Molecular biology laboratories check the concentration and purity of nucleic acids and proteins many times a day, often with only a drop to spare. They need a bench spectrophotometer that reads ultraviolet and visible absorbance of an undiluted drop held between two faces, with no cuvette. The user pipettes, closes, reads and wipes, often in gloves. Left- and right-handed users share it, so the built-in touchscreen must move aside to either hand and tilt.

It works indoors at 15 to 35 °C. Water, ethanol and dilute bleach reach the measuring place. It takes a 10 µL pipette tip, USB-A and Ethernet plugs, and a 12 V supply with a 5.5 x 2.5 mm barrel plug.

This is an upper-middle-priced instrument: cost matters, but repeatable readings come first. The maker builds small laboratory instruments. Tooling must pay back at this volume, and assembly and optical setting are done by hand at benches.

| Need | Target or limit |
|---|---|
| Yearly volume | 3,000 |
| Sample | 1 to 2 µL |
| Light path | settable from 0.05 to 1 mm, in steps of 3 µm or less |
| Wavelengths | at least 220 to 750 nm |
| Opening the measuring place | 3 N or less; stays open |
| Screen | diagonal at least 150 mm |
| Screen movement | at least 90 mm to each side with 10 N or less; tilts through at least 35° |
| Push on the screen, anywhere | 5 N without tilting it or tipping the instrument |
| Hand resting on the front edge | 20 N without tipping |
| Space, screen centred, any tilt, leads aside | 250 wide x 350 deep x 350 mm high |
| Mass | 5 kg or less |
| Supply current | 3.5 A or less |

The designer's answer:

**The drop sets the head**

I start with 1 to 2 µL. On a flat face 2 mm across, with a sharp rim to stop the liquid spreading, 1 µL stands about 0.6 mm high and 2 µL about 1 mm. On a 3 mm face even 2 µL stands only 0.54 mm high. I take 2 mm. The upper face meets the drop at a small gap and then draws it out into a column.

One face must move to set the path. Moving the upper one means driving the part the user handles. If it hangs on an arm 89 mm long, a 1 mm lift also tips its face by 1/89 rad, which is 0.02 mm of path across the face. So the arm lands on a fixed stop and the lower pedestal moves along its own axis.

A size 11 linear stepper with an M5 x 0.5 nut drives the pedestal's hollow screw. With 200 full steps a turn, one step is 0.5/200 = 2.5 µm. The fine thread locks itself. A fork on one of the motor's guide posts stops the screw turning, and a 3.3 N spring keeps it on one flank. It travels from 2 mm of path down to contact, then 0.5 mm further. In that overrun it lifts the arm, and a Hall sensor sees the arm's magnet move. That finds zero path at each start.

The arm turns on two 684 ball bearings, with a wave washer to take out their play. Its weight and a pair of magnets hold it down. It opens to 100°, past its balance point, and stays there.

**Getting light across a hinge**

The lamp sits in the body and the light must enter the upper face. A continuous fibre would flex at every sample. I end the lamp fibre under the hinge and start another in the arm, 0.4 mm away when the arm is down. This costs some light, but neither fibre flexes at the hinge. The lamp ferrule has 0.4 mm of screw play, so it can be centred for most light.

The arm's fibre lies in an arch of 44.5 mm radius. Taking 0.33 mm over its cladding, the bending stress is 72,000 x 0.165/44.5 = 267 MPa for life, so I order fibre proof-tested to 1,380 MPa. The usual limit is a fifth of that, 276 MPa, so the maker must confirm the cladding.

The spectrometer is a crossed Czerny-Turner with a 600 lines/mm grating and a 60 mm focusing mirror. From 190 to 850 nm the spectrum spreads over roughly 60 x 0.0006 x 660 = 24 mm, and the detector has 28.7 mm. Its box is milled from 6061 aluminium, because its slanted walls are the optics' seats. Only the focusing mirror is adjustable: three screws push and one pulls.

**A screen that goes to either hand**

A 7-inch display gives a 178 mm diagonal and a case 194 mm wide. A single rail with a 48 mm slider would need 2 x 90 + 48 = 228 mm for the required travel, and would stick out of a 190 mm body on both sides. I stack two strokes instead. A slider runs 59 mm each way on a fixed 166 mm rail, and the screen's own 141 mm rail runs 46.5 mm each way in that slider. Together they give 105.5 mm.

Plain slots could cock under a sideways push high on the case. Each rail therefore gets four ball bearings on its flange and four on its stem, with a PTFE shoe pressing the flange against its four. Two springs of 35 N sit behind each shoe. At a friction of 0.07, 70 N brakes the slide with about 5 N.

Two bought friction hinges of 0.4 N m hold the tilt. At the case's top edge, 112.5 mm from the axis, that is 0.8/0.1125 = 7.1 N.

**Keeping it on its feet**

The screen stands high at the back, so a push on it tips the machine over its rear feet. I estimate 3.4 kg with the centre 79 mm ahead of them. Then 33.4 N x 79/300 gives 8.8 N at the top edge, more than the hinges hold. Of this, two 0.42 kg steel blocks at the front supply 8.2 N x 142/300 = 3.9 N. Without them the machine would tip at about 5 N, before the hinge yields.

**Pieces at 3,000 a year**

Shell, deck, carriage and display case are PC-ABS mouldings, with walls mostly 2 to 2.5 mm. Shell and deck part along a 37.5° slope and are both moulded square to it, so the deck falls toward the user. Holes that would need extra slides, such as the front USB window, are milled afterwards.

The head plate and arm are die-cast A380. Casting gives their lugs, bosses and hollows; only bores and seats are machined. The rails and slider are 6063 extrusions, sawn, milled and drilled; the rails' tracks are hard anodised. Ferrules and pedestals are turned: 316 where the sample touches, 303 for the lead screw. An FKM diaphragm with a 2.6 mm hole grips the 3.17 mm pedestal and keeps spills out of the drive. The chassis is folded from 1.5 mm galvanised sheet and carries the lamp, spectrometer, boards and rear sockets, so all of it can be wired and tested outside the shell.

The round stage is 5 mm glass, which bleach and ethanol don't harm. Foam tape seals it below and a foam gasket seals it to the plate above.

I buy the lamp, optics, detector, motor, display, computer, hinges, bearings, sockets and switch.

**Order of assembly**

The feet, labels and fixed rail go on the shell first. The spectrometer is built and its mirror set on the lamp's xenon lines. The loaded chassis goes in, then the ballast. The arm is hinged to the head plate and the lamp ferrule centred. Tape, stage, gasket and head go on the deck, and the drive goes in from below. Fibres and leads are connected before the deck is screwed down from under the rim. The display, carriage and slider slide onto the fixed rail together, and end blocks close it.

**Check against the brief**

- Sample: to be tested. A 1 µL column drawn to 1 mm is the hard case; if it breaks, 1 µL needs a shorter path.
- Path: met, from contact to 2 mm. Step: met, 2.5 µm with a 200-step motor.
- Wavelengths: 190 to 850 nm fits the detector; sharpness and stray light are to be tested.
- Opening: estimated at 1.4 N at the grip; to be tested.
- Screen: met, with 178 mm diagonal, 105.5 mm to each side and 44° of tilt. The sliding force of 5 to 6 N is to be tested.
- Push on the screen: at full lean its own weight leaves about 5.7 N at the top edge. With the screen run right out, I estimate tipping at about 8 N on the outer top corner. Both are above 5 N, but a rail lifts at about 4 N: missed until the shoes press harder. The hinges may lose only a tenth of their torque, so I must ask their tolerance.
- Hand on the front edge: the stage reaches 59 mm past the front feet and the centre lies about 59 mm behind them, so it tips at about 33 N. Met on the estimated weight.
- Space: met, at about 194 wide, 301 deep at full lean and 308 high at the worst tilt. The display cable loops further back, to 344 mm as drawn; full lean has to be measured.
- Mass: estimated at 3.4 kg; to be weighed.
- Current: met, 23 W/12 V = 1.9 A.
- Cost: not costed; tooling payback needs quotes.
- 15 to 35 °C: not shown; inside heat and drift have to be worked out.
- Liquids: glass and FKM stand them; bleach can pit 316, so it must be rinsed off.
- Plugs: met, with USB-A, RJ45 and 5.5 x 2.5 mm sockets.

Some weak spots stay open. At about 4 N on the screen's top row a rail starts to leave its rollers, and the slider's acetal caps catch it 0.15 mm later, so a hard push feels slightly soft. For 5 N each shoe needs 70 x 5/4 = 88 N, which brakes the slide with about 6 N. The arm's stop is 51 mm from the hinge and the drop 89 mm, so dirt on the stop counts 1.75 times in the path. Its landing face is only 2 mm across for that reason. How the controller notices dirt is still to be settled. In front of the drop only 1.7 mm of the stage tape's width lies under glass; if that leaks, the tower must grow forward. And with the arm open the lamp ferrule still points upward, so the controller must hold the flash off, even with a failed Hall sensor; I haven't worked that out yet.

design.py (build123d, millimetres) builds the pieces and their assembly, and ends with product, the parts list, where each made piece names the folder of its shop programs. Its other words: bodies: what moves as one, the first standing still; joins: how the copies of a body hold; joints: a tree, each at 0 in the pose drawn; after: joints that move first; holds_by: the pair that keeps a setting, or hand, or load; stops: copies that meet at the end of a range; loops: pins that close a linkage; couples: gears, screws, belts and cables; springs: their two ends; cables: drawn only; order: each copy with the way it comes from, and how far; show: about six seconds of the product at work; bends: pressed aside as the other moves; yearly: how many are made in a year; spec: the ratings, loads, sizes and flows of such a product. Part 1 of 3:

FILE: design.py
"""Microvolume UV-Vis spectrophotometer with a sliding, tilting touchscreen. Its rear faces -y."""
import math
from functools import cache

from build123d import *


WALL, THIN, DRAFT = 2.5, 1.8, 1  # mouldings
PLAY, BOND = 0.3, 0.04  # of moulded slides; of pins that are bonded into reamed holes

# Shell and deck: their y runs down the slope, their z is square to it, and both are moulded along it
SLOPE_ANGLE, FOOT_H = 37.5, 3
SLOPE = Pos(0, -22, 161) * Rot(-SLOPE_ANGLE, 0, 0)
BENCH = SLOPE.inverse()
RIM_W, RIM_L, RIM_R, RIM_UNDER, RIM_TOP = 190, 260, 13, 11, 24
TUB_W, TUB_END, TUB_REAR, TUB_R, TUB_DRAFT = 163, 250, 17.5, 14, 2.5
LEAN, SPINE_Y, SPINE_W, SPINE_TOP = 2, 0.5, 65, 32
REAR = Pos(0, SPINE_Y, FOOT_H) * Rot(90 + LEAN, 0, 0)  # the spine's face: y up, z outward
BULGE_R, BULGE_DEPTH, FACET_Y, FACET_ANGLE = 79, 71.5, 111, 32
PORT_X, PORT_W, PORT_LOW, PORT_HIGH, RELIEF_Y, RELIEF_WINDOW = -16, 17.5, 8, 103.5, 116.5, (12, 12, 1.5)
USB_Y, SERVICE_Y, LAN_Y, JACK_Y, ROCKER_Y = 95, 78.5, 62, 31.5, 16
DECK_SCREWS = [(side * 87, y) for side in (-1, 1) for y in (26, 132, 238)]
DECK_SEAT = 13.5
FEET = [(side * x, y) for x, y in ((27, 12), (66, 31), (69, 150)) for side in (-1, 1)]
BALLAST, BALLAST_AT, BALLAST_PITCH = (60, 25, 36), [(-38, 154.5), (38, 154.5)], 30  # outweighs a hand on the screen
BALLAST_SCREWS = [(x + side * BALLAST_PITCH / 2, y) for x, y in BALLAST_AT for side in (-1, 1)]
VENTS = [(x, y) for x in range(-64, -38, 6) for y in (58, 88, 118)]
DISC_Y, WELL_R, WELL_FLARE, GUTTER = 120, 89.5, 24, 3
TOWER_R, TOWER_Y, TOWER_DRAFT, LAND_R = 62.5, 127, 3, WELL_R - 5
USB_Z, USB_TURN, USB_WINDOW, USB_L = 48, 17.5, (7.5, 16.5, 1.5), 20
LABEL, LABEL_T = (36, 97, 1.5), 0.2
STICKER_H, STICKER_ARC, STICKER_ANGLE, STICKER_Y = (37, 17), 18, 35.5, 5

# Rails, slider and carriage, in the slope's frame
RAIL_W, RAIL_FLANGE, RAIL_STEM, RAIL_H, RAIL_SEAT = 20, 3.5, 8, RIM_UNDER, 2.4
LOWER_L, LOWER_Y, LOWER_SCREWS = 166, 11, (-71, 0, 71)
UPPER_L, UPPER_Y, UPPER_SCREWS, NUT_FLOOR = 141, -15, (-43, 43), RAIL_H + 2
BLOCK_T, BLOCK_Z, BLOCK_H = 6, 6, RAIL_H - PLAY
SLIDER_X, SLIDER_L, SLIDER_W, SLIDER_LOW, SLIDER_TOP, CAP_T, SLOT_PLAY = -13, 48, 54, -9.5, 10.3, 3, 0.6
TRACKS = [(LOWER_Y - UPPER_Y) / 2 * side for side in (-1, 1)]
PEGS, PEG_D, PEG_L, CAP_SCREW = [(-23.5, -5), (23.5, -5)], 3, 6, (0, -4.5)
ROLLER_D, ROLLER_W, ROLLER_GAP, DOWEL_D, DOWEL_SEAT = 7, 3, 0.4, 3, 2.98  # ball bearings 683 on pressed pins
RUNNER_X, RUNNER_Y, RUNNER_Z, NOTCH_X = 17.2, 9.7, RAIL_FLANGE + ROLLER_D / 2, 12.6  # four rollers on each rail's flange
GUIDE_X, GUIDE_Y, GUIDE_Z, GUIDE_FLOOR = 9.6, (RAIL_STEM + ROLLER_D) / 2 + 0.03, 7.2, 7  # and four on its stem
CORNERS = [(y, end, side) for y in TRACKS for end in (-1, 1) for side in (-1, 1)]
RUNNERS = [Pos(end * RUNNER_X, y + side * RUNNER_Y, RUNNER_Z) * Rot(90 * side, 0, 0) for y, end, side in CORNERS]
GUIDES = [Pos(end * GUIDE_X, y + side * GUIDE_Y, GUIDE_Z) for y, end, side in CORNERS]
SHOE_L, SHOE_W, SHOE_T, SHOE_PAD, SHOE_WING, SHOE_LIFT = SLIDER_L - 2 * CAP_T - 0.4, 16, 3.2, 12, 1.2, 0.4
SHOE_RAMP, RAMP_ANGLE, GROOVE_W, GROOVE_H = 0.6, 30, 8, 1.1
SPRING_WIRE, SPRING_D, SPRING_COILS, SPRING_FREE, SPRING_L = 0.9, 7, 3, 9.8, 6.2  # each presses with 35 N
SPRINGS, SPRING_POCKET, SPRING_SEAT = [(x, y) for y in TRACKS for x in (-10, 10)], 7.6, GROOVE_H - SHOE_T - SPRING_L
SCREEN_X, CARRIAGE_L, CHEEK_X, CHEEK_R, BAR_TOP, PIVOT_Z = -10, 154, 62, 10.5, 20, 29
TANG_T, TANG_X = 3, 67.2
SLIDER = SLOPE * Pos(SLIDER_X, (LOWER_Y + UPPER_Y) / 2, 0)
CARRIAGE = SLOPE * Pos(SCREEN_X, UPPER_Y, 0)
PIVOT = CARRIAGE * Pos(0, 0, PIVOT_Z)

# Display: origin on the tilt axis, y up the screen, z rearward
TILT, SWING = 27, 22
DISPLAY = PIVOT * Rot(SLOPE_ANGLE + 90 + TILT, 0, 0)
CASE_W, CASE_H, CASE_R, CASE_Y, CASE_BACK, CASE_FRONT = 194, 123, 10, 51, -13, -23
CASE_SEAM = CASE_BACK - WALL
CASE_SCREWS = [(x, CASE_Y + y) for x in (-91, 91) for y in (-40, 40)]
CASE_SEAT = CASE_BACK - 1.5
BARREL_R, BARREL_X, BARREL_SCREW_Y, BARREL_SEAT = 8.5, CHEEK_X - 0.5, 3, -7
HINGE_D, HINGE_FLATS, HINGE_L, HINGE_PRESS = 10, 8.5, 17, 0.08
PAD_Y, PAD_Z, SHOULDER_Z = 48.5, 9, 3.5
HUMP = [(86, -5.5, 107.5, CASE_BACK - 0.5, 1), (85, -4.5, 106.5, CASE_BACK + 0.8, 1), (65, 21, 82, -8, 4),
        (45, PAD_Y - 10, PAD_Y + 10, PAD_Z, 2)]  # sections: half width, lower y, upper y, z, corner radius
STOP_LUGS, STOP_LUG_W, STOP_LUG = (-25, 25), 16, (-6, -3, 11.5)  # the last: their flanks' y and their tip's z
GLASS_W, GLASS_H, GLASS_T, LCD_W, LCD_H, LCD_T = 176, 118, 1.1, 163, 104, 4
GLASS_BOND = 0.15  # sets with the case screwed shut, and so takes up the scatter of the stack

# Measuring head: origin on the plate's top, under the drop
HEAD_Y, PLATE_TOP, REACH, HINGE_Z = 167, 140, 89, 6
HEAD = Pos(0, HEAD_Y, PLATE_TOP)
ARM = HEAD * Pos(0, -REACH, HINGE_Z)
PLATE_W, PLATE_L, PLATE_T, RECESS = 48, 152, 5, 2.3
STAGE_D, STAGE_T, STAGE_EDGE, TAPE_T = 178, 5, 0.5, 0.5
GASKET_T, GASKET_ROOM, GASKET_OUT, GASKET_IN = 3, 2, 0.3, 3.8  # closed-cell foam
TONGUE_W, TONGUE_END, TONGUE_R = 41, HEAD_Y - DISC_Y - 25, 4  # of the tape, under the plate; its end from the stage's centre
UNDER = -PLATE_T - GASKET_ROOM - STAGE_T - TAPE_T  # where the plate stands on the tower
TOWER_TOP = PLATE_TOP + UNDER
POSTS, LED_AT, LEAD_AT = [(0, -115), (-12, -42), (12, -42)], (-13, -63), (13, -63)
LUG_IN, LUG_OUT, LUG_R, KEEPER_Y, KEEPER_T = 14.8, 23, 10, 9, 0.5
BEARING_D, BEARING_BORE, BEARING_W, BEARING_SEAT, JOURNAL_D = 9, 4, 4, 9.01, 4.005  # ball bearing 684, seats H7 and k5
WAVE_D, WAVE_BORE, WAVE_T, WAVE_H = 8.8, 7, 0.1, 0.6  # the washer that takes the play out of both bearings
STOP_Y, STOP_D, STOP_H, STOP_LAND, STOP_FALL, SENSOR_Y, SENSOR_Z = -38, 10, 1.5, 2, 0.3, -27, 3.5
DIAPHRAGM_D, DIAPHRAGM_BORE, DIAPHRAGM_T = 26, 2.6, 1
GAP, HOME, OVERRUN, FACE_Z, FACE_D = 1, 1, 0.5, 2, 2  # path as drawn, the way down to home, and the way on past zero path
FERRULE_D, FERRULE_L, FERRULE_SEAT, FERRULE_LEAD, SMA_L = 3.17, 10, 3.2, 1.5, 9.8  # SMA 905 ferrule, and its reach into a port
LAMP_FACE, COUPLER_GAP, SLOT_R = 1, 0.4, 4  # the fibres meet under the hinge, above any spill on the plate
FLANGE_D, FLANGE_T, FLANGE_SCREWS, FLANGE_HOLE, NOSE_HOLE = 15, 1.5, (-4.8, 4.8), 2.8, 4.2  # 0.4 each way to centre it
FLANGE_SEAT, COUPLER_Z = LAMP_FACE - FERRULE_L, LAMP_FACE + COUPLER_GAP - HINGE_Z  # the last in the arm's frame
FIBRE_D, FIBRE_BORE, FIBRE_BARE, JACKET_D, JACKET_BORE = 0.37, 0.4, 2.5, 0.9, 1
KNUCKLE_R, KNUCKLE_X, PIN_D, PIN_DEPTH, PIN_COLLAR = 8, 14, 5, 7, 7
BEAM_W, BEAM_LOW, BEAM_TOP, NOSE_R, OPEN = 18, 4, 11, 13, 100
ANVIL_D, ANVIL_T, ANVIL_NOSE, ANVIL_STUD, NOSE_FLOOR = 18, 2, 3, 8, 6.5
ANVIL_Z = FACE_Z + GAP - HINGE_Z  # the upper face, in the arm's frame
ANVIL_SEAT = ANVIL_Z + ANVIL_NOSE + ANVIL_T
MAGNET_AT, MAGNET_D, MAGNET_H, MAGNET_SEAT, MAGNET_SINK = (0, REACH + STOP_Y), 6, 3, 6.05, 1  # one in the arm, one in the plate
HOOD_Y, HOOD_Z, HOOD_R, HOOD_W, WING_Y, WING_Z, WING_SPAN = 49, -3, 56.5, 28, 64, 22, 50
HOOD_SCREWS = [(4, 16), (-4, 72)]
MOTOR_W, MOTOR_L, MOTOR_PILOT, MOTOR_SCREWS = 28, 32, 22, [(-11.5, -11.5), (11.5, 11.5)]  # NEMA 11, two corners bored through
BUSH_D, BUSH_SEAT, ROD_D, ROD_PLAY, LEAD = 7, UNDER + 3.3, 5, 0.04, 0.5
ROD_TOP, ROD_L, ROD_JOURNAL, ROD_THREAD, ROD_BORE = -3.2, 54, 10, 32, 2.5
ROD_SOCKET = ROD_TOP - FACE_Z + FERRULE_L
POST_D, POST_BORE, FORK_W, NUT_H, STOP_NUT_H, SHEET, BRACKET_T = 5, 2.7, 5.05, 2.5, 4.7, 1.5, 2
PRELOAD_WIRE, PRELOAD_D, PRELOAD_COILS, PRELOAD_FREE, PRELOAD_L = 0.6, 11, 3, 16, STOP_NUT_H + GAP + OVERRUN  # 3.3 N
POST_L = HOME + NUT_H + SHEET + PRELOAD_L
BRACKET_TOP = UNDER - MOTOR_L - POST_L
FLAG_Z = BRACKET_TOP + HOME + NUT_H
HOME_Y, HOME_SCREWS = -20, (-9, 9)

# Chassis and what it carries
CHASSIS_Z, BEND_R, BEND_K, SIDE_X, FLOOR_REAR, FLOOR_FRONT, FLOOR_X = 8, 1.5, 0.38, -30, 23, 141, 70
CHASSIS_TOP = CHASSIS_Z + SHEET
CHASSIS_SCREWS = [(-10, 28), (48, 28), (-18, 132), (18, 132)]
STANDOFF_L, BOARD_L, BOARD_H, BOARD_T, BOARD_AT = 6, 125, 64, 1.6, (4.5, 46)
SIDE = REAR * Pos(SIDE_X - SHEET, 0, 0) * Rot(0, 90, 0)  # the side wall's outer face: x forward, y up
BOARD = SIDE * Pos(*BOARD_AT, STANDOFF_L)
BOARD_HOLES = [(x, y) for x in (29, 120) for y in (5, 59)]
SOCKET_LEGS = [(2.3, 7.25, USB_Y, 13.14), (2.3, 12.93, USB_Y, 13.14), (2.33, 7.25, SERVICE_Y, 12.04),
               (3.25, 7.95, LAN_Y, 11.43), (1.63, 11, LAN_Y, 15.49)]  # pairs of holes: size, x, y, pitch
PLUGS = {"supply": (42, 7), "lamp": (101, 6), "computer": (49, 57), "head": (73, 58), "home": (89, 58), "motor": (104, 58),
         "usb": (28, 42), "network": (28, 17.5), "front": (45, 46)}
COMPUTER_AT, COMPUTER_HOLES = (73, 58), [(x, y) for x in (-38, 38) for y in (-24, 24)]
COMPUTER = SIDE * Pos(*COMPUTER_AT, SHEET - STANDOFF_L) * Rot(180, 0, 0)
LAMP_AT, LAMP_W, LAMP_H, LAMP_SCREWS = (48, 120), 42, 37, [(-15, -15), (15, 15)]
LAMP = Pos(*LAMP_AT, CHASSIS_TOP)
SOCKET_OUT = 3

# Crossed Czerny-Turner spectrometer
BOX_AT, BOX_L, BOX_W, BOX_H, BOX_WALL, BOX_FLOOR, BOX_R, BEAM_Z = (19, 65), 90, 64, 24, 7, 3, 3, 13
BOX = Pos(*BOX_AT, CHASSIS_TOP)
BOX_SCREWS = [(x, y) for x in (-40.5, 40.5) for y in (-27.5, 27.5)]
SLIT, COLLIMATOR, GRATING, FOCUSER, DETECTOR = (-14.6, 22), (-14.6, -18.7), (0.1, 18.4), (-27, -4.9), (25.7, 0.9)
GRATING_TURN, DETECTOR_TURN, SLIT_D = 9, 3.3, 6.4  # 190 to 850 nm lie sharp on 25 of the detector's 28.7 mm
OPTIC_T, COLLIMATOR_W, GRATING_W, FOCUSER_W, SLIT_WALL = 4, 12, 10, 28, 2
DETECTOR_W, DETECTOR_T, DETECTOR_H, RIBBON, SEAL_T, SEAL_RIM = 41.6, 7.5, 19, (3, 13, 1.4), 3, 3
RIBBON_X = RIBBON[0] / 2 + SEAL_RIM - DETECTOR_T
MOUNT_X, MOUNT_Y, MOUNT_W, MOUNT_H = BOX_WALL + 1 - BOX_L / 2, -8, 20, 16
PULL_AT, PUSH_AT = (-10, BEAM_Z), [(-15, BEAM_Z - 5), (-15, BEAM_Z + 5), (-1, BEAM_Z)]  # y and z of the mount's screws

MIN = (Align.CENTER, Align.CENTER, Align.MIN)
FLIP = Rot(180, 0, 0)
SIDES = [Rot(0, 0, 0), Rot(0, 0, 180)]


def tan(degrees):
    return math.tan(math.radians(degrees))


def block(size_x, size_y, z0, z1, at=(0, 0), radius=0, taper=DRAFT):
    """A block of that size at z0, which narrows toward z1."""
    with BuildPart() as part:
        with BuildSketch():
            RectangleRounded(size_x, size_y, radius) if radius else Rectangle(size_x, size_y)
        extrude(amount=abs(z1 - z0), taper=taper)
    return Pos(*at, z0) * Rot(180 * (z1 < z0), 0, 0) * part.part


def pin(d, z0, z1, at=(0, 0), taper=0):
    """A round of that size at z0, which narrows toward z1."""
    h = abs(z1 - z0)
    solid = Solid.make_cone(d / 2, d / 2 - h * tan(taper), h) if taper else Solid.make_cylinder(d / 2, h)
    return Pos(*at, z0) * Rot(180 * (z1 < z0), 0, 0) * solid


def drilled(d, z0, z1, at=(0, 0)):
    """A blind hole from z0 to z1, which ends in the drill's point."""
    h = abs(z1 - z0)
    return Pos(*at, z0) * Rot(180 * (z1 < z0), 0, 0) * turned((0, 0), (d / 2, 0), (d / 2, h), (0, h + d / 2 / tan(59)))


def ferrule_seat(z0, z1):
    """A reamed hole whose flat floor sets the ferrule's height."""
    return pin(FERRULE_SEAT, z0, z1 + math.copysign(0.5, z0 - z1)) + pin(FERRULE_SEAT - 0.2, z0, z1)


def turned(*profile):
    with BuildPart() as part:
        with BuildSketch(Plane.XZ):
            Polygon(*profile, align=None)
        revolve()
    return part.part


def window(wall, width, height, radius=1):
    """An opening of that clear size in a wall of shell or deck; its flanks follow the mould's pull."""
    pull = Plane(wall.inverse() * SLOPE).z_dir
    shift = pull.Y / pull.Z
    with BuildPart() as part:
        for z, more in ((0.5, 0.5), (-WALL - 0.5, 0)):
            with BuildSketch(Plane.XY.offset(z)), Locations((0, (z + WALL / 2) * shift)):
                RectangleRounded(width + more, height + abs(shift) * WALL + more, radius)
        loft()
    return BENCH * wall * part.part


def cut_out(size, over=1):
    """An opening square to a wall, so that what snaps into it holds all round."""
    return block(*size[:2], over, -WALL - over, radius=size[2], taper=0)


# Shell

@cache
def tub(inset):
    """Tub, bulge and spine, that far under the skin."""
    floor = FOOT_H + inset
    upright = Plane(REAR * Rot(-90, 0, 0))
    with BuildPart() as part:
        with Locations(SLOPE):
            add(block(TUB_W - 2 * inset, 2 * (TUB_END - inset), RIM_TOP, -140, radius=TUB_R - inset, taper=TUB_DRAFT))
        split(bisect_by=Plane(REAR).offset(SPINE_Y - TUB_REAR - inset), keep=Keep.BOTTOM)
        split(bisect_by=Plane.XY.offset(floor))
        fillet(part.edges().filter_by(lambda e: e.length > 100 and e.center().Y < TUB_REAR + 5 and 40 < e.center().Z < 120), TUB_R - inset)
        with BuildPart():
            with BuildSketch(upright), Locations((0, BULGE_DEPTH)):
                Circle(BULGE_R - inset)
            extrude(amount=160, both=True)
            split(bisect_by=Plane.XY.offset(floor))
            split(bisect_by=Plane(REAR * Pos(0, FACET_Y, 0) * Rot(-FACET_ANGLE, 0, 0)).offset(-inset), keep=Keep.BOTTOM)
            split(bisect_by=Plane(REAR).offset(-TUB_REAR - 5))
        with BuildPart() as spine:
            add(SLOPE * block(SPINE_W - 2 * inset, 60, RIM_UNDER + 3, -35, at=(0, SPINE_TOP + inset + 30)))
            split(bisect_by=Plane(REAR).offset(-inset), keep=Keep.BOTTOM)
            fillet(spine.edges().filter_by(lambda e: e.center().Z > 110 and e.center().Y < 8), 2 - inset * 0.6)
        split(bisect_by=Plane(REAR).offset(-inset), keep=Keep.BOTTOM)
        fillet(part.faces().sort_by(Axis.Z)[0].edges(), 3 - inset)
        with Locations(*[(x, y, floor) for x, y in CHASSIS_SCREWS]):  # dimples, which the chassis stands on
            Cone(7 + inset * 0.4, 4 + inset * 0.4, CHASSIS_Z - FOOT_H - WALL, align=MIN, mode=Mode.SUBTRACT)
    return BENCH * part.part


def rim(inset):
    return block(RIM_W - 2 * inset, RIM_L - 2 * inset, RIM_TOP, RIM_UNDER + inset, (0, RIM_L / 2), RIM_R - inset)


@cache
def shell_room():
    with BuildPart() as room:
        add([tub(WALL), rim(WALL)])
        for x, y in DECK_SCREWS:
            add(block(11, 10, RIM_UNDER, DECK_SEAT + 2, (x + math.copysign(1, x), y), 1.5), mode=Mode.SUBTRACT)
        for x in (-63, -50, 50, 63):  # ribs over the rail
            add(block(1.6, 34, RIM_UNDER + 1, RIM_TOP - 1, (x, 18)), mode=Mode.SUBTRACT)
    return room.part


@cache
def shell_moulding():
    with BuildPart() as shell:
        add([tub(0), rim(0)])
        add(shell_room(), mode=Mode.SUBTRACT)
        for at in DECK_SCREWS:
            add([pin(6.5, RIM_UNDER, DECK_SEAT, at, DRAFT), pin(3.3, DECK_SEAT, DECK_SEAT + 2, at)], mode=Mode.SUBTRACT)
        add([pin(4.5, RIM_UNDER, RIM_UNDER + WALL, (x, LOWER_Y)) for x in LOWER_SCREWS], mode=Mode.SUBTRACT)
        add(window(REAR * Pos(PORT_X, (PORT_LOW + PORT_HIGH) / 2, 0), PORT_W, PORT_HIGH - PORT_LOW), mode=Mode.SUBTRACT)
        add([window(Pos(x, y, FOOT_H) * FLIP, 2.5, 20) for x, y in VENTS], mode=Mode.SUBTRACT)
    return shell.part


def make_shell():
    with BuildPart() as shell:
        add(shell_moulding())
        add(BENCH * RELIEFS[0] * cut_out(RELIEF_WINDOW), mode=Mode.SUBTRACT)
        add([BENCH * pin(3.4, FOOT_H, CHASSIS_Z, at) for at in CHASSIS_SCREWS], mode=Mode.SUBTRACT)
        add([BENCH * pin(4.5, FOOT_H, FOOT_H + WALL, at) for at in BALLAST_SCREWS], mode=Mode.SUBTRACT)
    return shell.part


def make_ballast():
    with BuildPart() as ballast:
        Box(*BALLAST, align=MIN)
        with GridLocations(BALLAST_PITCH, 0, 2, 1):
            add([pin(4, 0, 7), drilled(3.3, 0, 8.5)], mode=Mode.SUBTRACT)  # M4
    return ballast.part


def make_rating_label():
    with BuildPart() as label:
        with BuildSketch():
            RectangleRounded(*LABEL)
        extrude(amount=LABEL_T)
    return label.part


def sticker(height):
    """A label on the bulge's flank; its origin lies in the middle of its back."""
    with BuildPart() as label:
        with BuildSketch(Plane.XZ), Locations((BULGE_R + LABEL_T / 2, 0)):
            Rectangle(LABEL_T, height)
        revolve(revolution_arc=STICKER_ARC)
        fillet(label.edges().filter_by(lambda edge: edge.length < 2 * LABEL_T), LABEL[2])
    return Compound([Rot(-90, 0, 0) * Pos(0, BULGE_R) * Rot(0, 0, -90 - STICKER_ARC / 2) * label.part.solid()])


def make_code_label():
    return sticker(STICKER_H[0])


def make_serial_label():
    return sticker(STICKER_H[1])


# Deck

def deck_relief(inset):
    """The well and the tower, that far under the skin."""
    floor, r = TOWER_TOP - GUTTER - inset, WELL_R + inset * 0.65
    well = turned((0, floor), (r, floor), (r + 60 * tan(WELL_FLARE), floor + 60), (0, floor + 60))
    top, foot, land = TOWER_TOP - inset, 20, LAND_R - inset * 0.4
    with BuildPart() as tower:
        with BuildSketch(Plane.XY.offset(foot)), Locations((0, TOWER_Y - 60)):
            SlotCenterToCenter(120, 2 * (TOWER_R - inset + (top - foot) * tan(TOWER_DRAFT)), rotation=90)
        extrude(amount=top - foot, taper=TOWER_DRAFT)
        with Locations((0, DISC_Y)):
            add(turned((0, 0), (land + 8, 0), (land + 8, top - 8), (land, top), (land, top + 1), (0, top + 1)), mode=Mode.INTERSECT)
    return BENCH * Pos(0, DISC_Y) * well, BENCH * tower.part


@cache
def deck_room():
    well, tower = deck_relief(WALL)
    with BuildPart() as room:
        add(block(RIM_W + 100, RIM_L + 100, RIM_TOP, -130, (0, RIM_L / 2), taper=0))
        add(well, mode=Mode.SUBTRACT)
        add(tower)
        for at in DECK_SCREWS:
            add(pin(6.5, RIM_TOP, DECK_SEAT + 2, at, DRAFT), mode=Mode.SUBTRACT)
            add(pin(2.35, DECK_SEAT + 2, RIM_TOP, at, 0.5))
    return room.part


@cache
def deck_moulding():
    well, tower = deck_relief(0)
    with BuildPart() as deck:
        add(block(RIM_W - 2, RIM_L - 2, RIM_TOP + WALL, -40, (0, RIM_L / 2), RIM_R - 1, taper=0))
        fillet(deck.edges().group_by(Axis.Z)[-1], 1)
        add(well, mode=Mode.SUBTRACT)
        add(tower)
        add(deck_room(), mode=Mode.SUBTRACT)
        add(window(HEAD * Pos(0, 0, UNDER), MOTOR_W + 1, MOTOR_W + 1, 2), mode=Mode.SUBTRACT)
    return deck.part


DECK_HOLES = [*[(3.4, at) for at in POSTS], (FLANGE_D + 2, (0, -REACH)), (5.1, LED_AT), (6, LEAD_AT)]


def make_deck():
    with BuildPart() as deck:
        add(deck_moulding())
        add([BENCH * HEAD * pin(d, UNDER + 1, UNDER - WALL - 1, at) for d, at in DECK_HOLES], mode=Mode.SUBTRACT)
        add(BENCH * FRONT_USB * cut_out(USB_WINDOW), mode=Mode.SUBTRACT)
    return deck.part


STAGE_HOLES = [(41, (0, 0)), *[(10, at) for at in POSTS], (FLANGE_D + 3, (0, -REACH)), (7, LED_AT), (7, LEAD_AT)]


def make_stage():
    with BuildPart() as stage:
        with BuildSketch():
            with Locations((0, DISC_Y - HEAD_Y)):
                Circle(STAGE_D / 2)
            for d, at in STAGE_HOLES:
                with Locations(at):
                    Circle(d / 2, mode=Mode.SUBTRACT)
        extrude(amount=STAGE_T)
        chamfer(stage.edges().filter_by(GeomType.CIRCLE).group_by(SortBy.RADIUS)[-1], STAGE_EDGE)
    return stage.part


def tower_outline(inset):
    with BuildSketch() as outline:
        with Locations((0, TOWER_Y - DISC_Y - 60)):
            SlotCenterToCenter(120, 2 * (TOWER_R - inset), rotation=90)
        Circle(LAND_R - inset, mode=Mode.INTERSECT)
    return outline.sketch


TAPE_HOLES = [(d, (x, y + HEAD_Y - DISC_Y)) for d, (x, y) in STAGE_HOLES[1:]]


def make_stage_tape():
    """Acrylic foam tape, which seals the glass to the rim of the tower; its tongue backs the tower's top where the head's screws pull."""
    with BuildPart() as tape:
        with BuildSketch():
            add(tower_outline(GASKET_OUT))
            add(tower_outline(GASKET_IN), mode=Mode.SUBTRACT)
            with Locations((0, TONGUE_END)):
                RectangleRounded(TONGUE_W, 2 * LAND_R, TONGUE_R, align=(Align.CENTER, Align.MAX))
            add(tower_outline(GASKET_OUT), mode=Mode.INTERSECT)
            for d, at in TAPE_HOLES:
                with Locations(at):
                    Circle(d / 2, mode=Mode.SUBTRACT)
        extrude(amount=TAPE_T)
    return tape.part


def plate_outline(inset):
    with BuildSketch() as outline, Locations((0, (PLATE_W - PLATE_L) / 2)):
        SlotOverall(PLATE_L - 2 * inset, PLATE_W - 2 * inset, rotation=90)
    return outline.sketch


def make_gasket():
    with BuildPart() as gasket:
        with BuildSketch():
            add(plate_outline(GASKET_OUT))
            add(plate_outline(GASKET_IN), mode=Mode.SUBTRACT)
        extrude(amount=GASKET_T)
    return gasket.part


# Rails, slider and carriage

def rail_section(play=0, more=0):
    """With that play all round, and more on the milled faces that the rollers run on."""
    x, stem, top = RAIL_W / 2 + play, RAIL_STEM / 2 + play + more, RAIL_FLANGE + play + more
    with BuildSketch() as section:
        Polygon((-x, -play), (x, -play), (x, top), (stem, top), (stem, RAIL_H), (-stem, RAIL_H), (-stem, top), (-x, top), align=None)
        fillet(section.vertices() if play or more else section.vertices().group_by(Axis.Y)[0], 0.4)
    return section.sketch


def rail(length, screws):
    with BuildPart() as part:
        with BuildSketch(Plane.YZ):
            add(rail_section())
        extrude(amount=length / 2, both=True)
        with Locations(*[Pos(x, 0, 0) * FLIP for x in screws]):
            CounterBoreHole(2.25, 4, RAIL_SEAT)
    return part.part


def make_lower_rail():
    with BuildPart() as part:
        add(rail(LOWER_L, LOWER_SCREWS))
        with Locations(*[side * Pos(LOWER_L / 2, 0, BLOCK_Z) * Rot(0, 90, 0) for side in SIDES]):
            add([pin(3, 0, -7), drilled(2.5, 0, -8)], mode=Mode.SUBTRACT)  # M3
    return part.part


def make_upper_rail():
    return rail(UPPER_L, UPPER_SCREWS)


def end_block_room():
    return Compound([block(BLOCK_H - 4, 3.6, 0, BLOCK_T - 2, (0, y), 0.8) for y in (-6.3, 6.3)])


def make_end_block():
    with BuildPart() as part:
        add(block(BLOCK_H, RAIL_W, 0, BLOCK_T, radius=0.8))
        fillet(part.edges().group_by(Axis.Z)[-1], 0.5)
        add(end_block_room(), mode=Mode.SUBTRACT)
        at = (BLOCK_H / 2 - BLOCK_Z, 0)
        add([pin(6.2, BLOCK_T, BLOCK_T - 2, at, DRAFT), pin(3.4, BLOCK_T - 2, 0, at, DRAFT)], mode=Mode.SUBTRACT)
    return part.part


def slider_section(play, more=0, beds=False):
    with BuildSketch() as section:
        with Locations((0, (SLIDER_LOW + SLIDER_TOP) / 2)):
            Rectangle(SLIDER_W, SLIDER_TOP - SLIDER_LOW)
        chamfer(section.vertices().group_by(Axis.Y)[0], 4)
        fillet(section.vertices(), 1)
        with Locations(*[(y, 0) for y in TRACKS]):
            add(rail_section(play, more), mode=Mode.SUBTRACT)
            if beds:  # of the shoes
                RectangleRounded(SHOE_PAD + SLOT_PLAY, 2 * SHOE_T, 0.3, mode=Mode.SUBTRACT)
                with Locations((0, SHOE_WING / 2 - SHOE_T)):
                    RectangleRounded(SHOE_W + SLOT_PLAY, SHOE_WING + 2 * SHOE_LIFT, 0.3, mode=Mode.SUBTRACT)
    return section.sketch


def runner_notches():
    with BuildSketch() as notches, Locations(*[(end * (NOTCH_X + 8), y) for y in TRACKS for end in (-1, 1)]):
        RectangleRounded(16, 2 * (RUNNER_Y + ROLLER_GAP), 2)
    return notches.sketch


def guide_pockets():
    with BuildSketch() as pockets, Locations(*[(end * GUIDE_X, y) for y in TRACKS for end in (-1, 1)]):
        SlotCenterToCenter(2 * GUIDE_Y, ROLLER_D + 2 * ROLLER_GAP, rotation=90)
    return pockets.sketch


def make_slider():
    with BuildPart() as slider:
        with BuildSketch(Plane.YZ):
            add(slider_section(SLOT_PLAY, beds=True))
        extrude(amount=SLIDER_L / 2 - CAP_T, both=True)
        for floor, outline in ((RAIL_FLANGE, runner_notches()), (GUIDE_FLOOR, guide_pockets())):
            extrude(Pos(0, 0, floor) * outline, ROLLER_D, mode=Mode.SUBTRACT)
        with Locations(*RUNNERS, *GUIDES):  # the outer pins end flush in the flanks
            add(pin(DOWEL_SEAT, 0, -4.5), mode=Mode.SUBTRACT)
        with Locations(*[side * Location(Plane.YZ.offset(SLIDER_L / 2 - CAP_T)) for side in SIDES]):
            add([drilled(PEG_D, 0, -PEG_L - 2, at) for at in PEGS], mode=Mode.SUBTRACT)
            add([pin(3, 0, -7, CAP_SCREW), drilled(2.5, 0, -8, CAP_SCREW)], mode=Mode.SUBTRACT)  # M3
        add([pin(SPRING_POCKET, 0, SPRING_SEAT, at) for at in SPRINGS], mode=Mode.SUBTRACT)
    return slider.part


def make_slider_cap():
    """The acetal ends of the slider: they stop it, and back the shoes under a hard push."""
    with BuildPart() as cap:
        extrude(slider_section(PLAY / 2, PLAY / 2), CAP_T)
        for at in PEGS:
            add(pin(PEG_D + 0.1, 0, -PEG_L, at))
        chamfer(cap.edges().group_by(Axis.Z)[0], 0.5)
        with Locations((*CAP_SCREW, CAP_T)):
            CounterSinkHole(1.7, 3.55, counter_sink_angle=90)  # the head lies 0.2 under the face, which is a stop
    return cap.part


def make_shoe():
    """It holds the rail against the rollers, and brakes it. Its wings keep it in its bed, and the rail's end rides up its ramp."""
    end, ramp = SHOE_L / 2, SHOE_RAMP / tan(RAMP_ANGLE)
    with BuildPart() as shoe:
        with BuildSketch(Plane.XZ):
            Polygon((0, 0), (end, 0), (end, SHOE_T - SHOE_RAMP), (end - ramp, SHOE_T), (0, SHOE_T), align=None)
            mirror(about=Plane.YZ)
        extrude(amount=SHOE_PAD / 2, both=True)
        Box(SHOE_L, SHOE_W, SHOE_WING, align=MIN)
        Box(SHOE_L, GROOVE_W, GROOVE_H, align=MIN, mode=Mode.SUBTRACT)
    return shoe.part


def make_shoe_spring():
    return make_ring(SPRING_D - 2 * SPRING_WIRE, SPRING_D, 0, SPRING_L)


@cache
def carriage_room():
    top, floor = BAR_TOP - 2, PIVOT_Z - TANG_T / 2 - WALL
    with BuildPart() as room:
        add(block(2 * CHEEK_X, 2 * CHEEK_R - 4, RAIL_H, top, radius=1))
        for x in UPPER_SCREWS:  # bosses, and ribs that bear along the edges of the rail's stem
            add([pin(12, top, RAIL_H, (x, 0), DRAFT), block(1.4, 2 * CHEEK_R, top, RAIL_H, (x, 0))], mode=Mode.SUBTRACT)
            add([block(28, 1.6, top, RAIL_H, (math.copysign(CHEEK_X - 13, x), y)) for y in (-3.3, 3.3)], mode=Mode.SUBTRACT)
        add(block(UPPER_L + 0.2, 4 * CHEEK_R, 0, RAIL_H, taper=0.5))
        with Locations(*SIDES):
            add(block(6.8, 2 * CHEEK_R - 4, RAIL_H, floor, (TANG_X - 0.1, 0), 1, 0.5))
            add([block(3, 7.6, 0, floor, (73.7, y), 0.6, 0.5) for y in (-4.7, 4.7)])
    return room.part


def stop_slot():
    """The ends of the slots in the carriage, which the barrel's lugs meet at both ends of the tilt."""
    low, high, tip = STOP_LUG
    upright, leaned = (math.radians(SLOPE_ANGLE + 90 + TILT + swing) for swing in (-SWING, SWING))
    return high * math.cos(upright) - tip * math.sin(upright), (low - (BAR_TOP - PIVOT_Z) * math.sin(leaned)) / math.cos(leaned)


def make_carriage():
    with BuildPart() as carriage:
        with BuildSketch(Plane.YZ):
            foot = CHEEK_R + PIVOT_Z * tan(0.6)
            Polygon((-foot, 0), (foot, 0), (CHEEK_R - 0.1, PIVOT_Z + CHEEK_R), (-CHEEK_R + 0.1, PIVOT_Z + CHEEK_R), align=None)
            fillet(vertices().group_by(Axis.Y)[-1], CHEEK_R - 0.3)
        extrude(amount=CARRIAGE_L, both=True)
        add(block(CARRIAGE_L + 0.6, 60, 0, 60, taper=0.6), mode=Mode.INTERSECT)
        fillet(carriage.edges().filter_by(lambda e: abs(e.center().X) > CHEEK_X and e.center().Z > 1), 0.8)
        add(block(2 * CHEEK_X + 0.5, 60, BAR_TOP + 25, BAR_TOP, taper=0.6), mode=Mode.SUBTRACT)
        add(carriage_room(), mode=Mode.SUBTRACT)
        with Locations(*SIDES):  # pockets for the hinges' tangs
            add(block(14, 13, PIVOT_Z + CHEEK_R + 1, PIVOT_Z - TANG_T / 2, (CHEEK_X + 4.7, 0), 0.8), mode=Mode.SUBTRACT)
            add(pin(3.4, PIVOT_Z, PIVOT_Z - 5, (TANG_X, 0)), mode=Mode.SUBTRACT)
        with BuildSketch(Plane.XY.offset(NUT_FLOOR)), Locations(*[(x, 0) for x in UPPER_SCREWS]):  # pockets for the rail's nuts
            RegularPolygon(3.6, 6, major_radius=False)
        extrude(amount=BAR_TOP - NUT_FLOOR, taper=-0.5, mode=Mode.SUBTRACT)
        add([pin(4.5, NUT_FLOOR, RAIL_H, (x, 0)) for x in UPPER_SCREWS], mode=Mode.SUBTRACT)
        rear, front = stop_slot()
        add([block(STOP_LUG_W + 0.6, front - rear, BAR_TOP, BAR_TOP - 2, (x, (rear + front) / 2), taper=0) for x in STOP_LUGS], mode=Mode.SUBTRACT)
    return carriage.part


# Display

def hump(inset):
    """The faceted rise of the display's back, with a shoulder on each side of the cable's pad."""
    with BuildPart() as part:
        for x, y0, y1, z, radius in HUMP:
            with BuildSketch(Plane.XY.offset(z - inset)), Locations((0, (y0 + y1) / 2)):
                RectangleRounded(2 * x - inset * 0.6, y1 - y0 - inset * 0.6, radius)
        loft(ruled=True)
        with BuildSketch(Plane.XZ), Locations((-inset * 0.3, -inset)):
            Polygon((17, SHOULDER_Z), (CASE_W, SHOULDER_Z), (CASE_W, 2 * PAD_Z - SHOULDER_Z), (3, 2 * PAD_Z - SHOULDER_Z), align=None)
            mirror(about=Plane.YZ)
        extrude(amount=-CASE_H, mode=Mode.SUBTRACT)
    return part.part


def barrel(inset):
    r = BARREL_R - inset
    with BuildPart() as part:
        with BuildSketch(Plane.YZ):
            Circle(r)
            with Locations((0, CASE_SEAM)):
                Polygon((-r - 0.4, 0), (r + 4, 0), (r + 4, 0.1), (r - 0.1, 0.1), align=None)
            make_hull()
        extrude(amount=BARREL_X + 1, both=True)
        add(block(2 * (BARREL_X - inset), 60, CASE_SEAM, 30, taper=0.6), mode=Mode.INTERSECT)
    return part.part


def hinge_windows():
    return [block(9, 14.5, BARREL_R + 1, 0, (x * (BARREL_X - 8), 2.25), 0.5) for x in (-1, 1)]


def cartridge(more=0, tight=0):
    with BuildPart() as part:
        with BuildSketch(Plane.YZ.offset(BARREL_X + more)):
            Circle((HINGE_D - tight) / 2)
            Rectangle(2 * HINGE_D, HINGE_FLATS - tight, mode=Mode.INTERSECT)
        extrude(amount=-HINGE_L - more)
    return part.part


def hinge_seats():
    return [DISPLAY.inverse() * PIVOT * side * cartridge(CASE_W, HINGE_PRESS) for side in SIDES]


@cache
def back_room():
    with BuildPart() as room:
        add([hump(WALL), barrel(WALL)])
        add(block(CASE_W + 100, CASE_H + 100, CASE_SEAM, -60, (0, CASE_Y), taper=0))
        with Locations(*SIDES):  # webs that hold the inner ends of the hinges
            add(block(WALL, 4 * BARREL_R, BARREL_R, -9, (BARREL_X - HINGE_L + 2.5, 0), taper=0.6), mode=Mode.SUBTRACT)
        add(pin(11.5, BARREL_R, BARREL_SEAT - WALL, (0, BARREL_SCREW_Y), 0.6), mode=Mode.SUBTRACT)
        add([pin(7.2, CASE_SEAM, CASE_SEAT - 2, at) for at in CASE_SCREWS], mode=Mode.SUBTRACT)
    return room.part


def make_display_back():
    with BuildPart() as back:
        add(block(CASE_W, CASE_H, CASE_SEAM, CASE_BACK, (0, CASE_Y), CASE_R, 3))
        fillet(back.edges().group_by(Axis.Z)[-1], 1)
        add([pin(7.2, CASE_SEAM, CASE_SEAT - 2, at) for at in CASE_SCREWS])
        add([hump(0), barrel(0)])
        add(back_room(), mode=Mode.SUBTRACT)
        add(block(172, 2.2, CASE_BACK + 0.5, CASE_BACK - 0.8, (0, CASE_Y + 58.5), taper=5), mode=Mode.SUBTRACT)
        with Locations(*[(x, CASE_Y - 58.5) for x in (-74.5, 74.5)]):
            add(block(23, 2.2, CASE_BACK + 0.5, CASE_BACK - 0.8, taper=5), mode=Mode.SUBTRACT)
        for at in CASE_SCREWS:
            add([pin(5, CASE_BACK, CASE_SEAT, at, DRAFT), pin(2.5, CASE_SEAT, CASE_SEAT - 2, at)], mode=Mode.SUBTRACT)
        add([pin(8, SHOULDER_Z, SHOULDER_Z - 0.3, (x, 60), 10) for x in (-44.5, 44.5)], mode=Mode.SUBTRACT)
        add(Pos(0, PAD_Y, PAD_Z) * cut_out(RELIEF_WINDOW, 0), mode=Mode.SUBTRACT)
        add(hinge_windows(), mode=Mode.SUBTRACT)
        low, high, tip = STOP_LUG
        add([block(STOP_LUG_W, high - low, 5.5, tip, (x, (low + high) / 2), taper=0.6) for x in STOP_LUGS])
        at = (0, BARREL_SCREW_Y)
        add([pin(7.5, BARREL_R, BARREL_SEAT, at, DRAFT), pin(3.4, BARREL_SEAT, BARREL_SEAT - WALL, at)], mode=Mode.SUBTRACT)
        add(hinge_seats(), mode=Mode.SUBTRACT)
    return back.part


@cache
def bezel_room():
    ledge = CASE_FRONT + GLASS_T + 2
    with BuildPart() as room:
        add(block(CASE_W - 4, CASE_H - 4, CASE_SEAM, ledge, (0, CASE_Y), CASE_R - 2, 2))
        add(block(LCD_W + 1, LCD_H + 1, ledge, ledge - 2, (0, CASE_Y), 1, 0))
        for at in CASE_SCREWS:
            add(pin(5, ledge, CASE_SEAT - 2, at, DRAFT), mode=Mode.SUBTRACT)
            add(pin(1.8, CASE_SEAT - 2, CASE_FRONT + 1.4, at, 0.5))
    return room.part


def make_bezel():
    with BuildPart() as bezel:
        add(block(CASE_W, CASE_H, CASE_SEAM, CASE_FRONT, (0, CASE_Y), CASE_R, 2))
        fillet(bezel.edges().group_by(Axis.Z)[0], 0.8)
        add(bezel_room(), mode=Mode.SUBTRACT)
        add(block(GLASS_W + 0.6, GLASS_H + 0.6, CASE_FRONT, CASE_FRONT + GLASS_T + GLASS_BOND, (0, CASE_Y), 0.8, 0), mode=Mode.SUBTRACT)
        with Locations((0, 8.5)), GridLocations(CASE_W, 2.5, 2, 6):  # grip slots
            add(pin(1.9, CASE_FRONT, CASE_SEAM - 1, taper=2), mode=Mode.SUBTRACT)
    return bezel.part


CABLE_D, RELIEF_BORE = 7.5, 7


def make_strain_relief():
    with BuildPart() as relief:
        add(block(18, 19, 0, 2.5, radius=2, taper=5))
        add(block(10, 10, 2.5, 1, radius=2.5, taper=0), mode=Mode.SUBTRACT)
        add(cut_out(RELIEF_WINDOW, 0))
        add(block(15, 15, -WALL, -WALL - 5, radius=2.5, taper=20))  # barb
        Hole(RELIEF_BORE / 2)
    return relief.part


# Measuring head

def lug_slides():
    """The flat outer faces of the hinge lugs, and the cores of their bores."""
    with BuildPart() as slide:
        add(block(60, 40, 0, 20, (LUG_OUT + 30, 0), taper=0))
        with Locations(Pos(0, 0, HINGE_Z) * Rot(0, 90, 0)):
            add(pin(BEARING_D - 0.6, LUG_OUT, LUG_IN - 1, taper=3))
    return [Pos(0, -REACH) * side * slide.part for side in SIDES]


@cache
def plate_room():
    with BuildPart() as room:
        add(block(38, 48, -PLATE_T, -3, (0, -46), 4, 5))
        add(block(12, 6.5, -3, 6.5, (0, SENSOR_Y), 1.5, 3))
        add([pin(10.5, -3, -PLATE_T, (0, STOP_Y), 3), *[pin(8.5, -3, -PLATE_T, at, 3) for at in POSTS[1:]]], mode=Mode.SUBTRACT)
    return room.part

@cache
def plate_casting():
    with BuildPart() as plate:
        with BuildSketch(Plane.XY.offset(-PLATE_T)):
            add(plate_outline(0))
        extrude(amount=PLATE_T, taper=2)
        fillet(plate.edges().group_by(Axis.Z)[-1], 0.6)
        with BuildSketch():  # recess for the open arm
            add(plate_outline(6))
            with Locations((0, -REACH - LUG_R - 1)):
                Rectangle(PLATE_W, 2 * PLATE_L, align=(Align.CENTER, Align.MIN), mode=Mode.SUBTRACT)
            with Locations((0, -REACH - 2)):
                RectangleRounded(2 * LUG_IN - 0.6, 23, 1.5)
        extrude(amount=-RECESS, mode=Mode.SUBTRACT)
        with BuildPart() as lugs:
            with BuildSketch(Plane.YZ), Locations((-REACH, 0)):
                Polygon((-LUG_R - 0.3, 0), (LUG_R + 3.5, 0), (LUG_R + 2, HINGE_Z + LUG_R), (-LUG_R + 0.3, HINGE_Z + LUG_R), align=None)
                fillet(vertices().group_by(Axis.Y)[-1], LUG_R - 0.5)
            extrude(amount=LUG_OUT, both=True)
            add(block(2 * LUG_IN + 1.4, 60, 20, 0, (0, -REACH), taper=2), mode=Mode.SUBTRACT)
        with BuildPart() as housing:  # of the Hall sensor and the camera
            with BuildSketch(), Locations((0, SENSOR_Y)):
                RectangleRounded(26, 11, 1.5)
            with BuildSketch(Plane.XY.offset(9)), Locations((0, SENSOR_Y)):
                RectangleRounded(16, 10, 1.5)
            loft()
        add([pin(31, -PLATE_T, UNDER - 0.5, taper=2), *[pin(6, -PLATE_T, UNDER - 0.5, at, 2) for at in MOTOR_SCREWS]])  # motor pad
        add(pin(MOTOR_PILOT - 1, UNDER - 0.5, BUSH_SEAT - 0.5, taper=3), mode=Mode.SUBTRACT)
        add([pin(8.5, -PLATE_T, UNDER - 0.5, at, 2) for at in POSTS])
        add(pin(FLANGE_D + 1, -PLATE_T, FLANGE_SEAT - 0.5, (0, -REACH), 2))
        add([pin(DIAPHRAGM_D + 0.2, 0, -DIAPHRAGM_T), pin(19, 0, -3.5)], mode=Mode.SUBTRACT)
        add([plate_room(), *lug_slides()], mode=Mode.SUBTRACT)
    return plate.part


def make_head_plate():
    with BuildPart() as plate:
        add(plate_casting())
        split(bisect_by=Plane.XY.offset(UNDER))
        add([pin(MOTOR_PILOT + 0.04, UNDER, BUSH_SEAT), pin(BUSH_D, UNDER, 0)], mode=Mode.SUBTRACT)
        add(pin(MAGNET_SEAT, UNDER, 0, (0, STOP_Y)), mode=Mode.SUBTRACT)
        add([pin(FLANGE_D + 2, UNDER, FLANGE_SEAT, (0, -REACH)), pin(NOSE_HOLE, UNDER, 0, (0, -REACH))], mode=Mode.SUBTRACT)
        with Locations(*[(x, -REACH, FLANGE_SEAT) for x in FLANGE_SCREWS]):
            add([pin(2, 0, 4.2), drilled(1.6, 0, 4.9)], mode=Mode.SUBTRACT)  # M2
        for at in MOTOR_SCREWS:
            add([pin(2.5, UNDER, UNDER + 7.2, at), drilled(2.05, UNDER, UNDER + 8, at)], mode=Mode.SUBTRACT)  # M2.5
        for at in POSTS:
            add([pin(3, UNDER, UNDER + 5.8, at), drilled(2.5, UNDER, UNDER + 6.6, at)], mode=Mode.SUBTRACT)  # M3
        with Locations(Pos(0, -REACH, HINGE_Z) * Rot(0, 90, 0)):
            add(pin(BEARING_SEAT, -LUG_OUT, LUG_OUT), mode=Mode.SUBTRACT)
            add([pin(2.5, x * LUG_OUT, x * LUG_IN, (0, KEEPER_Y)) for x in (-1, 1)], mode=Mode.SUBTRACT)  # M2.5
        with Locations(Pos(0, SENSOR_Y, SENSOR_Z) * Rot(-90, 0, 0)):
            add(pin(4, 0, 8), mode=Mode.SUBTRACT)
    return plate.part


def make_bearing_keeper():
    with BuildPart() as keeper:
        with BuildSketch():
            Circle(6)
            with Locations((0, KEEPER_Y)):
                Circle(3)
            make_hull()
            Circle(3.5, mode=Mode.SUBTRACT)
            with Locations((0, KEEPER_Y)):
                Circle(1.4, mode=Mode.SUBTRACT)
        extrude(amount=KEEPER_T)
    return keeper.part


def knuckle_slides():
    """The flat ends of the knuckle, and the cores of its bore."""
    with BuildPart() as slide:
        add(block(60, 30, -15, 15, (KNUCKLE_X + 30, 0), taper=0))
        add(Rot(0, 90, 0) * pin(PIN_D - 0.6, KNUCKLE_X, 1.5, taper=3))
    sink = Rot(0, 90, 0) * pin(PIN_COLLAR + 0.5, KNUCKLE_X, KNUCKLE_X - WAVE_H)  # for the pin's collar on the wave washer's side
    return [slide.part + sink, SIDES[1] * slide.part]


def knuckle_slot():
    """Room for the lamp ferrule's nose; with the arm open, a swab reaches both faces through it."""
    with BuildPart() as slot:
        with BuildSketch(Plane.YZ):
            Polygon((3, -9), (2.7, 0), (-SLOT_R, 0), (-SLOT_R - 0.15, BEAM_LOW), (-11, BEAM_LOW), (-11.5, -9), align=None)
            Circle(SLOT_R, mode=Mode.SUBTRACT)
        extrude(amount=4, both=True)
        add(block(6.6, 30, -9, BEAM_LOW, taper=2), mode=Mode.INTERSECT)
    return slot.part


@cache
def arm_room():
    with BuildPart() as room:
        add(block(BEAM_W - 5.5, REACH, BEAM_TOP, NOSE_FLOOR, (0, REACH / 2 - 4), 2, 3))
        add(pin(2 * NOSE_R - 5.5, BEAM_TOP, NOSE_FLOOR, (0, REACH), 3))
        add(pin(5, NOSE_FLOOR, 1.5, MAGNET_AT, 3))
        add([pin(6.5, NOSE_FLOOR, BEAM_TOP, at, 2) for at in HOOD_SCREWS], mode=Mode.SUBTRACT)
    return room.part


@cache
def arm_casting():
    heel = math.degrees(math.atan((KNUCKLE_R - 0.5 - (HINGE_Z + RECESS + BEAM_TOP * math.cos(math.radians(OPEN))) / math.sin(math.radians(OPEN))) / BEAM_TOP))
    with BuildPart() as arm:
        add(pin(2 * NOSE_R, BEAM_LOW, -5, (0, REACH), 2))  # shield in front of the drop
        add(pin(2 * NOSE_R - 4.5, -5, BEAM_LOW, (0, REACH), 3), mode=Mode.SUBTRACT)
        add(block(60, 60, -6, BEAM_LOW, (0, REACH - 25.5), taper=5), mode=Mode.SUBTRACT)
        add([block(BEAM_W, REACH, BEAM_LOW, BEAM_TOP, (0, REACH / 2), taper=2), pin(2 * NOSE_R, BEAM_LOW, BEAM_TOP, (0, REACH), 2)])
        add(block(BEAM_W + 2.5, 2 * KNUCKLE_R - 1, 0, BEAM_TOP, taper=heel))  # its heel lands on the plate when open
        Cylinder(KNUCKLE_R, 2 * KNUCKLE_X, rotation=(0, 90, 0))
        with BuildSketch(Plane.YZ):
            Polygon((0, 0), (KNUCKLE_R, 0), (KNUCKLE_R + 1, BEAM_LOW), (0, BEAM_LOW), align=None)
        extrude(amount=BEAM_W / 2, both=True)
        add([pin(STOP_D, BEAM_LOW, STOP_H - HINGE_Z + 0.3, MAGNET_AT, 2), pin(12, BEAM_LOW, ANVIL_SEAT - 0.4, (0, REACH), 2)])
        add([arm_room(), knuckle_slot(), *knuckle_slides()], mode=Mode.SUBTRACT)
    return arm.part


def make_arm():
    foot = STOP_H - HINGE_Z
    with BuildPart() as arm:
        add(arm_casting())
        add(pin(MAGNET_SEAT, foot, foot + MAGNET_SINK + MAGNET_H, MAGNET_AT), mode=Mode.SUBTRACT)
        add([ferrule_seat(-KNUCKLE_R, COUPLER_Z + FERRULE_L), pin(2, 0, BEAM_TOP)], mode=Mode.SUBTRACT)
        add([pin(13, ANVIL_SEAT, 0, (0, REACH)), pin(ROD_D + 0.5, 0, BEAM_TOP, (0, REACH))], mode=Mode.SUBTRACT)  # play to centre the upper pedestal
        add([pin(2.5, BEAM_LOW, BEAM_TOP, at) for at in HOOD_SCREWS], mode=Mode.SUBTRACT)
        with Locations(Rot(0, 90, 0)):
            add(pin(PIN_D, -KNUCKLE_X, KNUCKLE_X), mode=Mode.SUBTRACT)
    return arm.part


@cache
def hood(inset):
    half, r = HOOD_W / 2 - inset, HOOD_R - inset
    with BuildPart() as part:
        with BuildSketch():
            Polygon((-half - 0.5, 0), (half + 0.5, 0), (half - 1.3, r), (-half + 1.3, r), align=None)
            fillet(vertices().group_by(Axis.Y)[-1], half - 2)
        revolve(axis=Axis.X, revolution_arc=180)
        split(bisect_by=Plane.XY.offset(BEAM_TOP - HOOD_Z))
    return Pos(0, HOOD_Y, HOOD_Z) * part.part


@cache
def hood_room():
    with BuildPart() as room:
        add(hood(THIN))
        for at in HOOD_SCREWS:
            add(pin(4.4, BEAM_TOP, HOOD_R, at, -0.5), mode=Mode.SUBTRACT)
            add(pin(1.8, BEAM_TOP, BEAM_TOP + 12, at, 0.5))
    return room.part


def wings():
    with BuildSketch(Plane.XY.offset(WING_Z)) as outline, Locations((0, WING_Y)):
        RectangleRounded(WING_SPAN, 17, 7)
    return outline.sketch


def make_arm_cover():
    with BuildPart() as cover:
        extrude(wings(), WALL)
        fillet(cover.edges().group_by(Axis.Z)[-1], 1)
        add(block(HOOD_W + 0.8, 17, WING_Z, BEAM_TOP, (0, WING_Y), taper=0.6))  # lets the wings leave the mould
        add(hood(0))
        add(hood_room(), mode=Mode.SUBTRACT)
    return cover.part


def make_ferrule():
    """Its face lies at z = 0."""
    r, face = FERRULE_D / 2, FACE_D / 2
    with BuildPart() as ferrule:
        add(turned((0, 0), (face, 0), (r, face - r), (r, FERRULE_LEAD - FERRULE_L), (r - 0.15, -FERRULE_L), (0, -FERRULE_L)))
        add([pin(FIBRE_BORE, 0, -FERRULE_L), drilled(JACKET_BORE, -FERRULE_L, -FIBRE_BARE)], mode=Mode.SUBTRACT)
    return ferrule.part


def make_lamp_ferrule():
    """Its face lies at z = 0."""
    r, face, disc, end = FERRULE_D / 2, FACE_D / 2, FLANGE_D / 2, -FERRULE_L - FLANGE_T
    with BuildPart() as ferrule:
        add(turned((0, 0), (face, 0), (r, face - r), (r, -FERRULE_L), (disc, -FERRULE_L), (disc, end), (0, end)))
        add([pin(FIBRE_BORE, 0, end), drilled(JACKET_BORE, end, -FIBRE_BARE)], mode=Mode.SUBTRACT)
        add([pin(FLANGE_HOLE, -FERRULE_L, end, (x, 0)) for x in FLANGE_SCREWS], mode=Mode.SUBTRACT)
    return ferrule.part


def make_upper_pedestal():
    """Its face lies at z = 0."""
    r, face, seat = FERRULE_D / 2, FACE_D / 2, -ANVIL_NOSE - ANVIL_T
    end, stud, disc = seat - ANVIL_STUD, ROD_D / 2, ANVIL_D / 2
    with BuildPart() as anvil:
        add(turned((0, 0), (face, 0), (r, face - r), (r, -ANVIL_NOSE), (disc - 0.3, -ANVIL_NOSE), (disc, -ANVIL_NOSE - 0.3), (disc, seat),
                   (stud, seat), (stud, end + 0.4), (stud - 0.4, end), (0, end)))  # M5 x 0.5
        add([pin(FIBRE_BORE, 0, end), drilled(JACKET_BORE, end, -FIBRE_BARE), drilled(2, end, end + 5)], mode=Mode.SUBTRACT)
    return anvil.part


def make_pedestal_screw():
    """The motor's hollow lead screw, M5 x 0.5, which carries the lower ferrule."""
    r, journal = ROD_D / 2, (ROD_D - ROD_PLAY) / 2
    with BuildPart() as rod:
        add(turned((0, 0), (journal - 0.2, 0), (journal, -0.2), (journal, -ROD_JOURNAL), (r, -ROD_JOURNAL), (r, 0.4 - ROD_L), (r - 0.4, -ROD_L),
                   (0, -ROD_L)))
        add([pin(ROD_BORE, 0, -ROD_L), ferrule_seat(0, -ROD_SOCKET)], mode=Mode.SUBTRACT)
    return rod.part


def make_preload_spring():
    """It keeps the pedestal's screw on the flanks that bear when the arm is lifted, so the path has no backlash."""
    return make_ring(PRELOAD_D - 2 * PRELOAD_WIRE, PRELOAD_D, 0, PRELOAD_L)


def make_hinge_pin():
    """Its collar lies on the knuckle's end, and sets the arm's place between the bearings."""
    r, collar, journal = (PIN_D - BOND) / 2, PIN_COLLAR / 2, JOURNAL_D / 2
    shoulder, end = LUG_OUT - BEARING_W - KNUCKLE_X, LUG_OUT - KNUCKLE_X - 0.2
    return turned((0, -PIN_DEPTH), (r - 0.2, -PIN_DEPTH), (r, 0.5 - PIN_DEPTH), (r, 0), (collar, 0), (collar, shoulder - 1), (r, shoulder),
                  (journal, shoulder), (journal, end - 0.3), (journal - 0.3, end), (0, end))
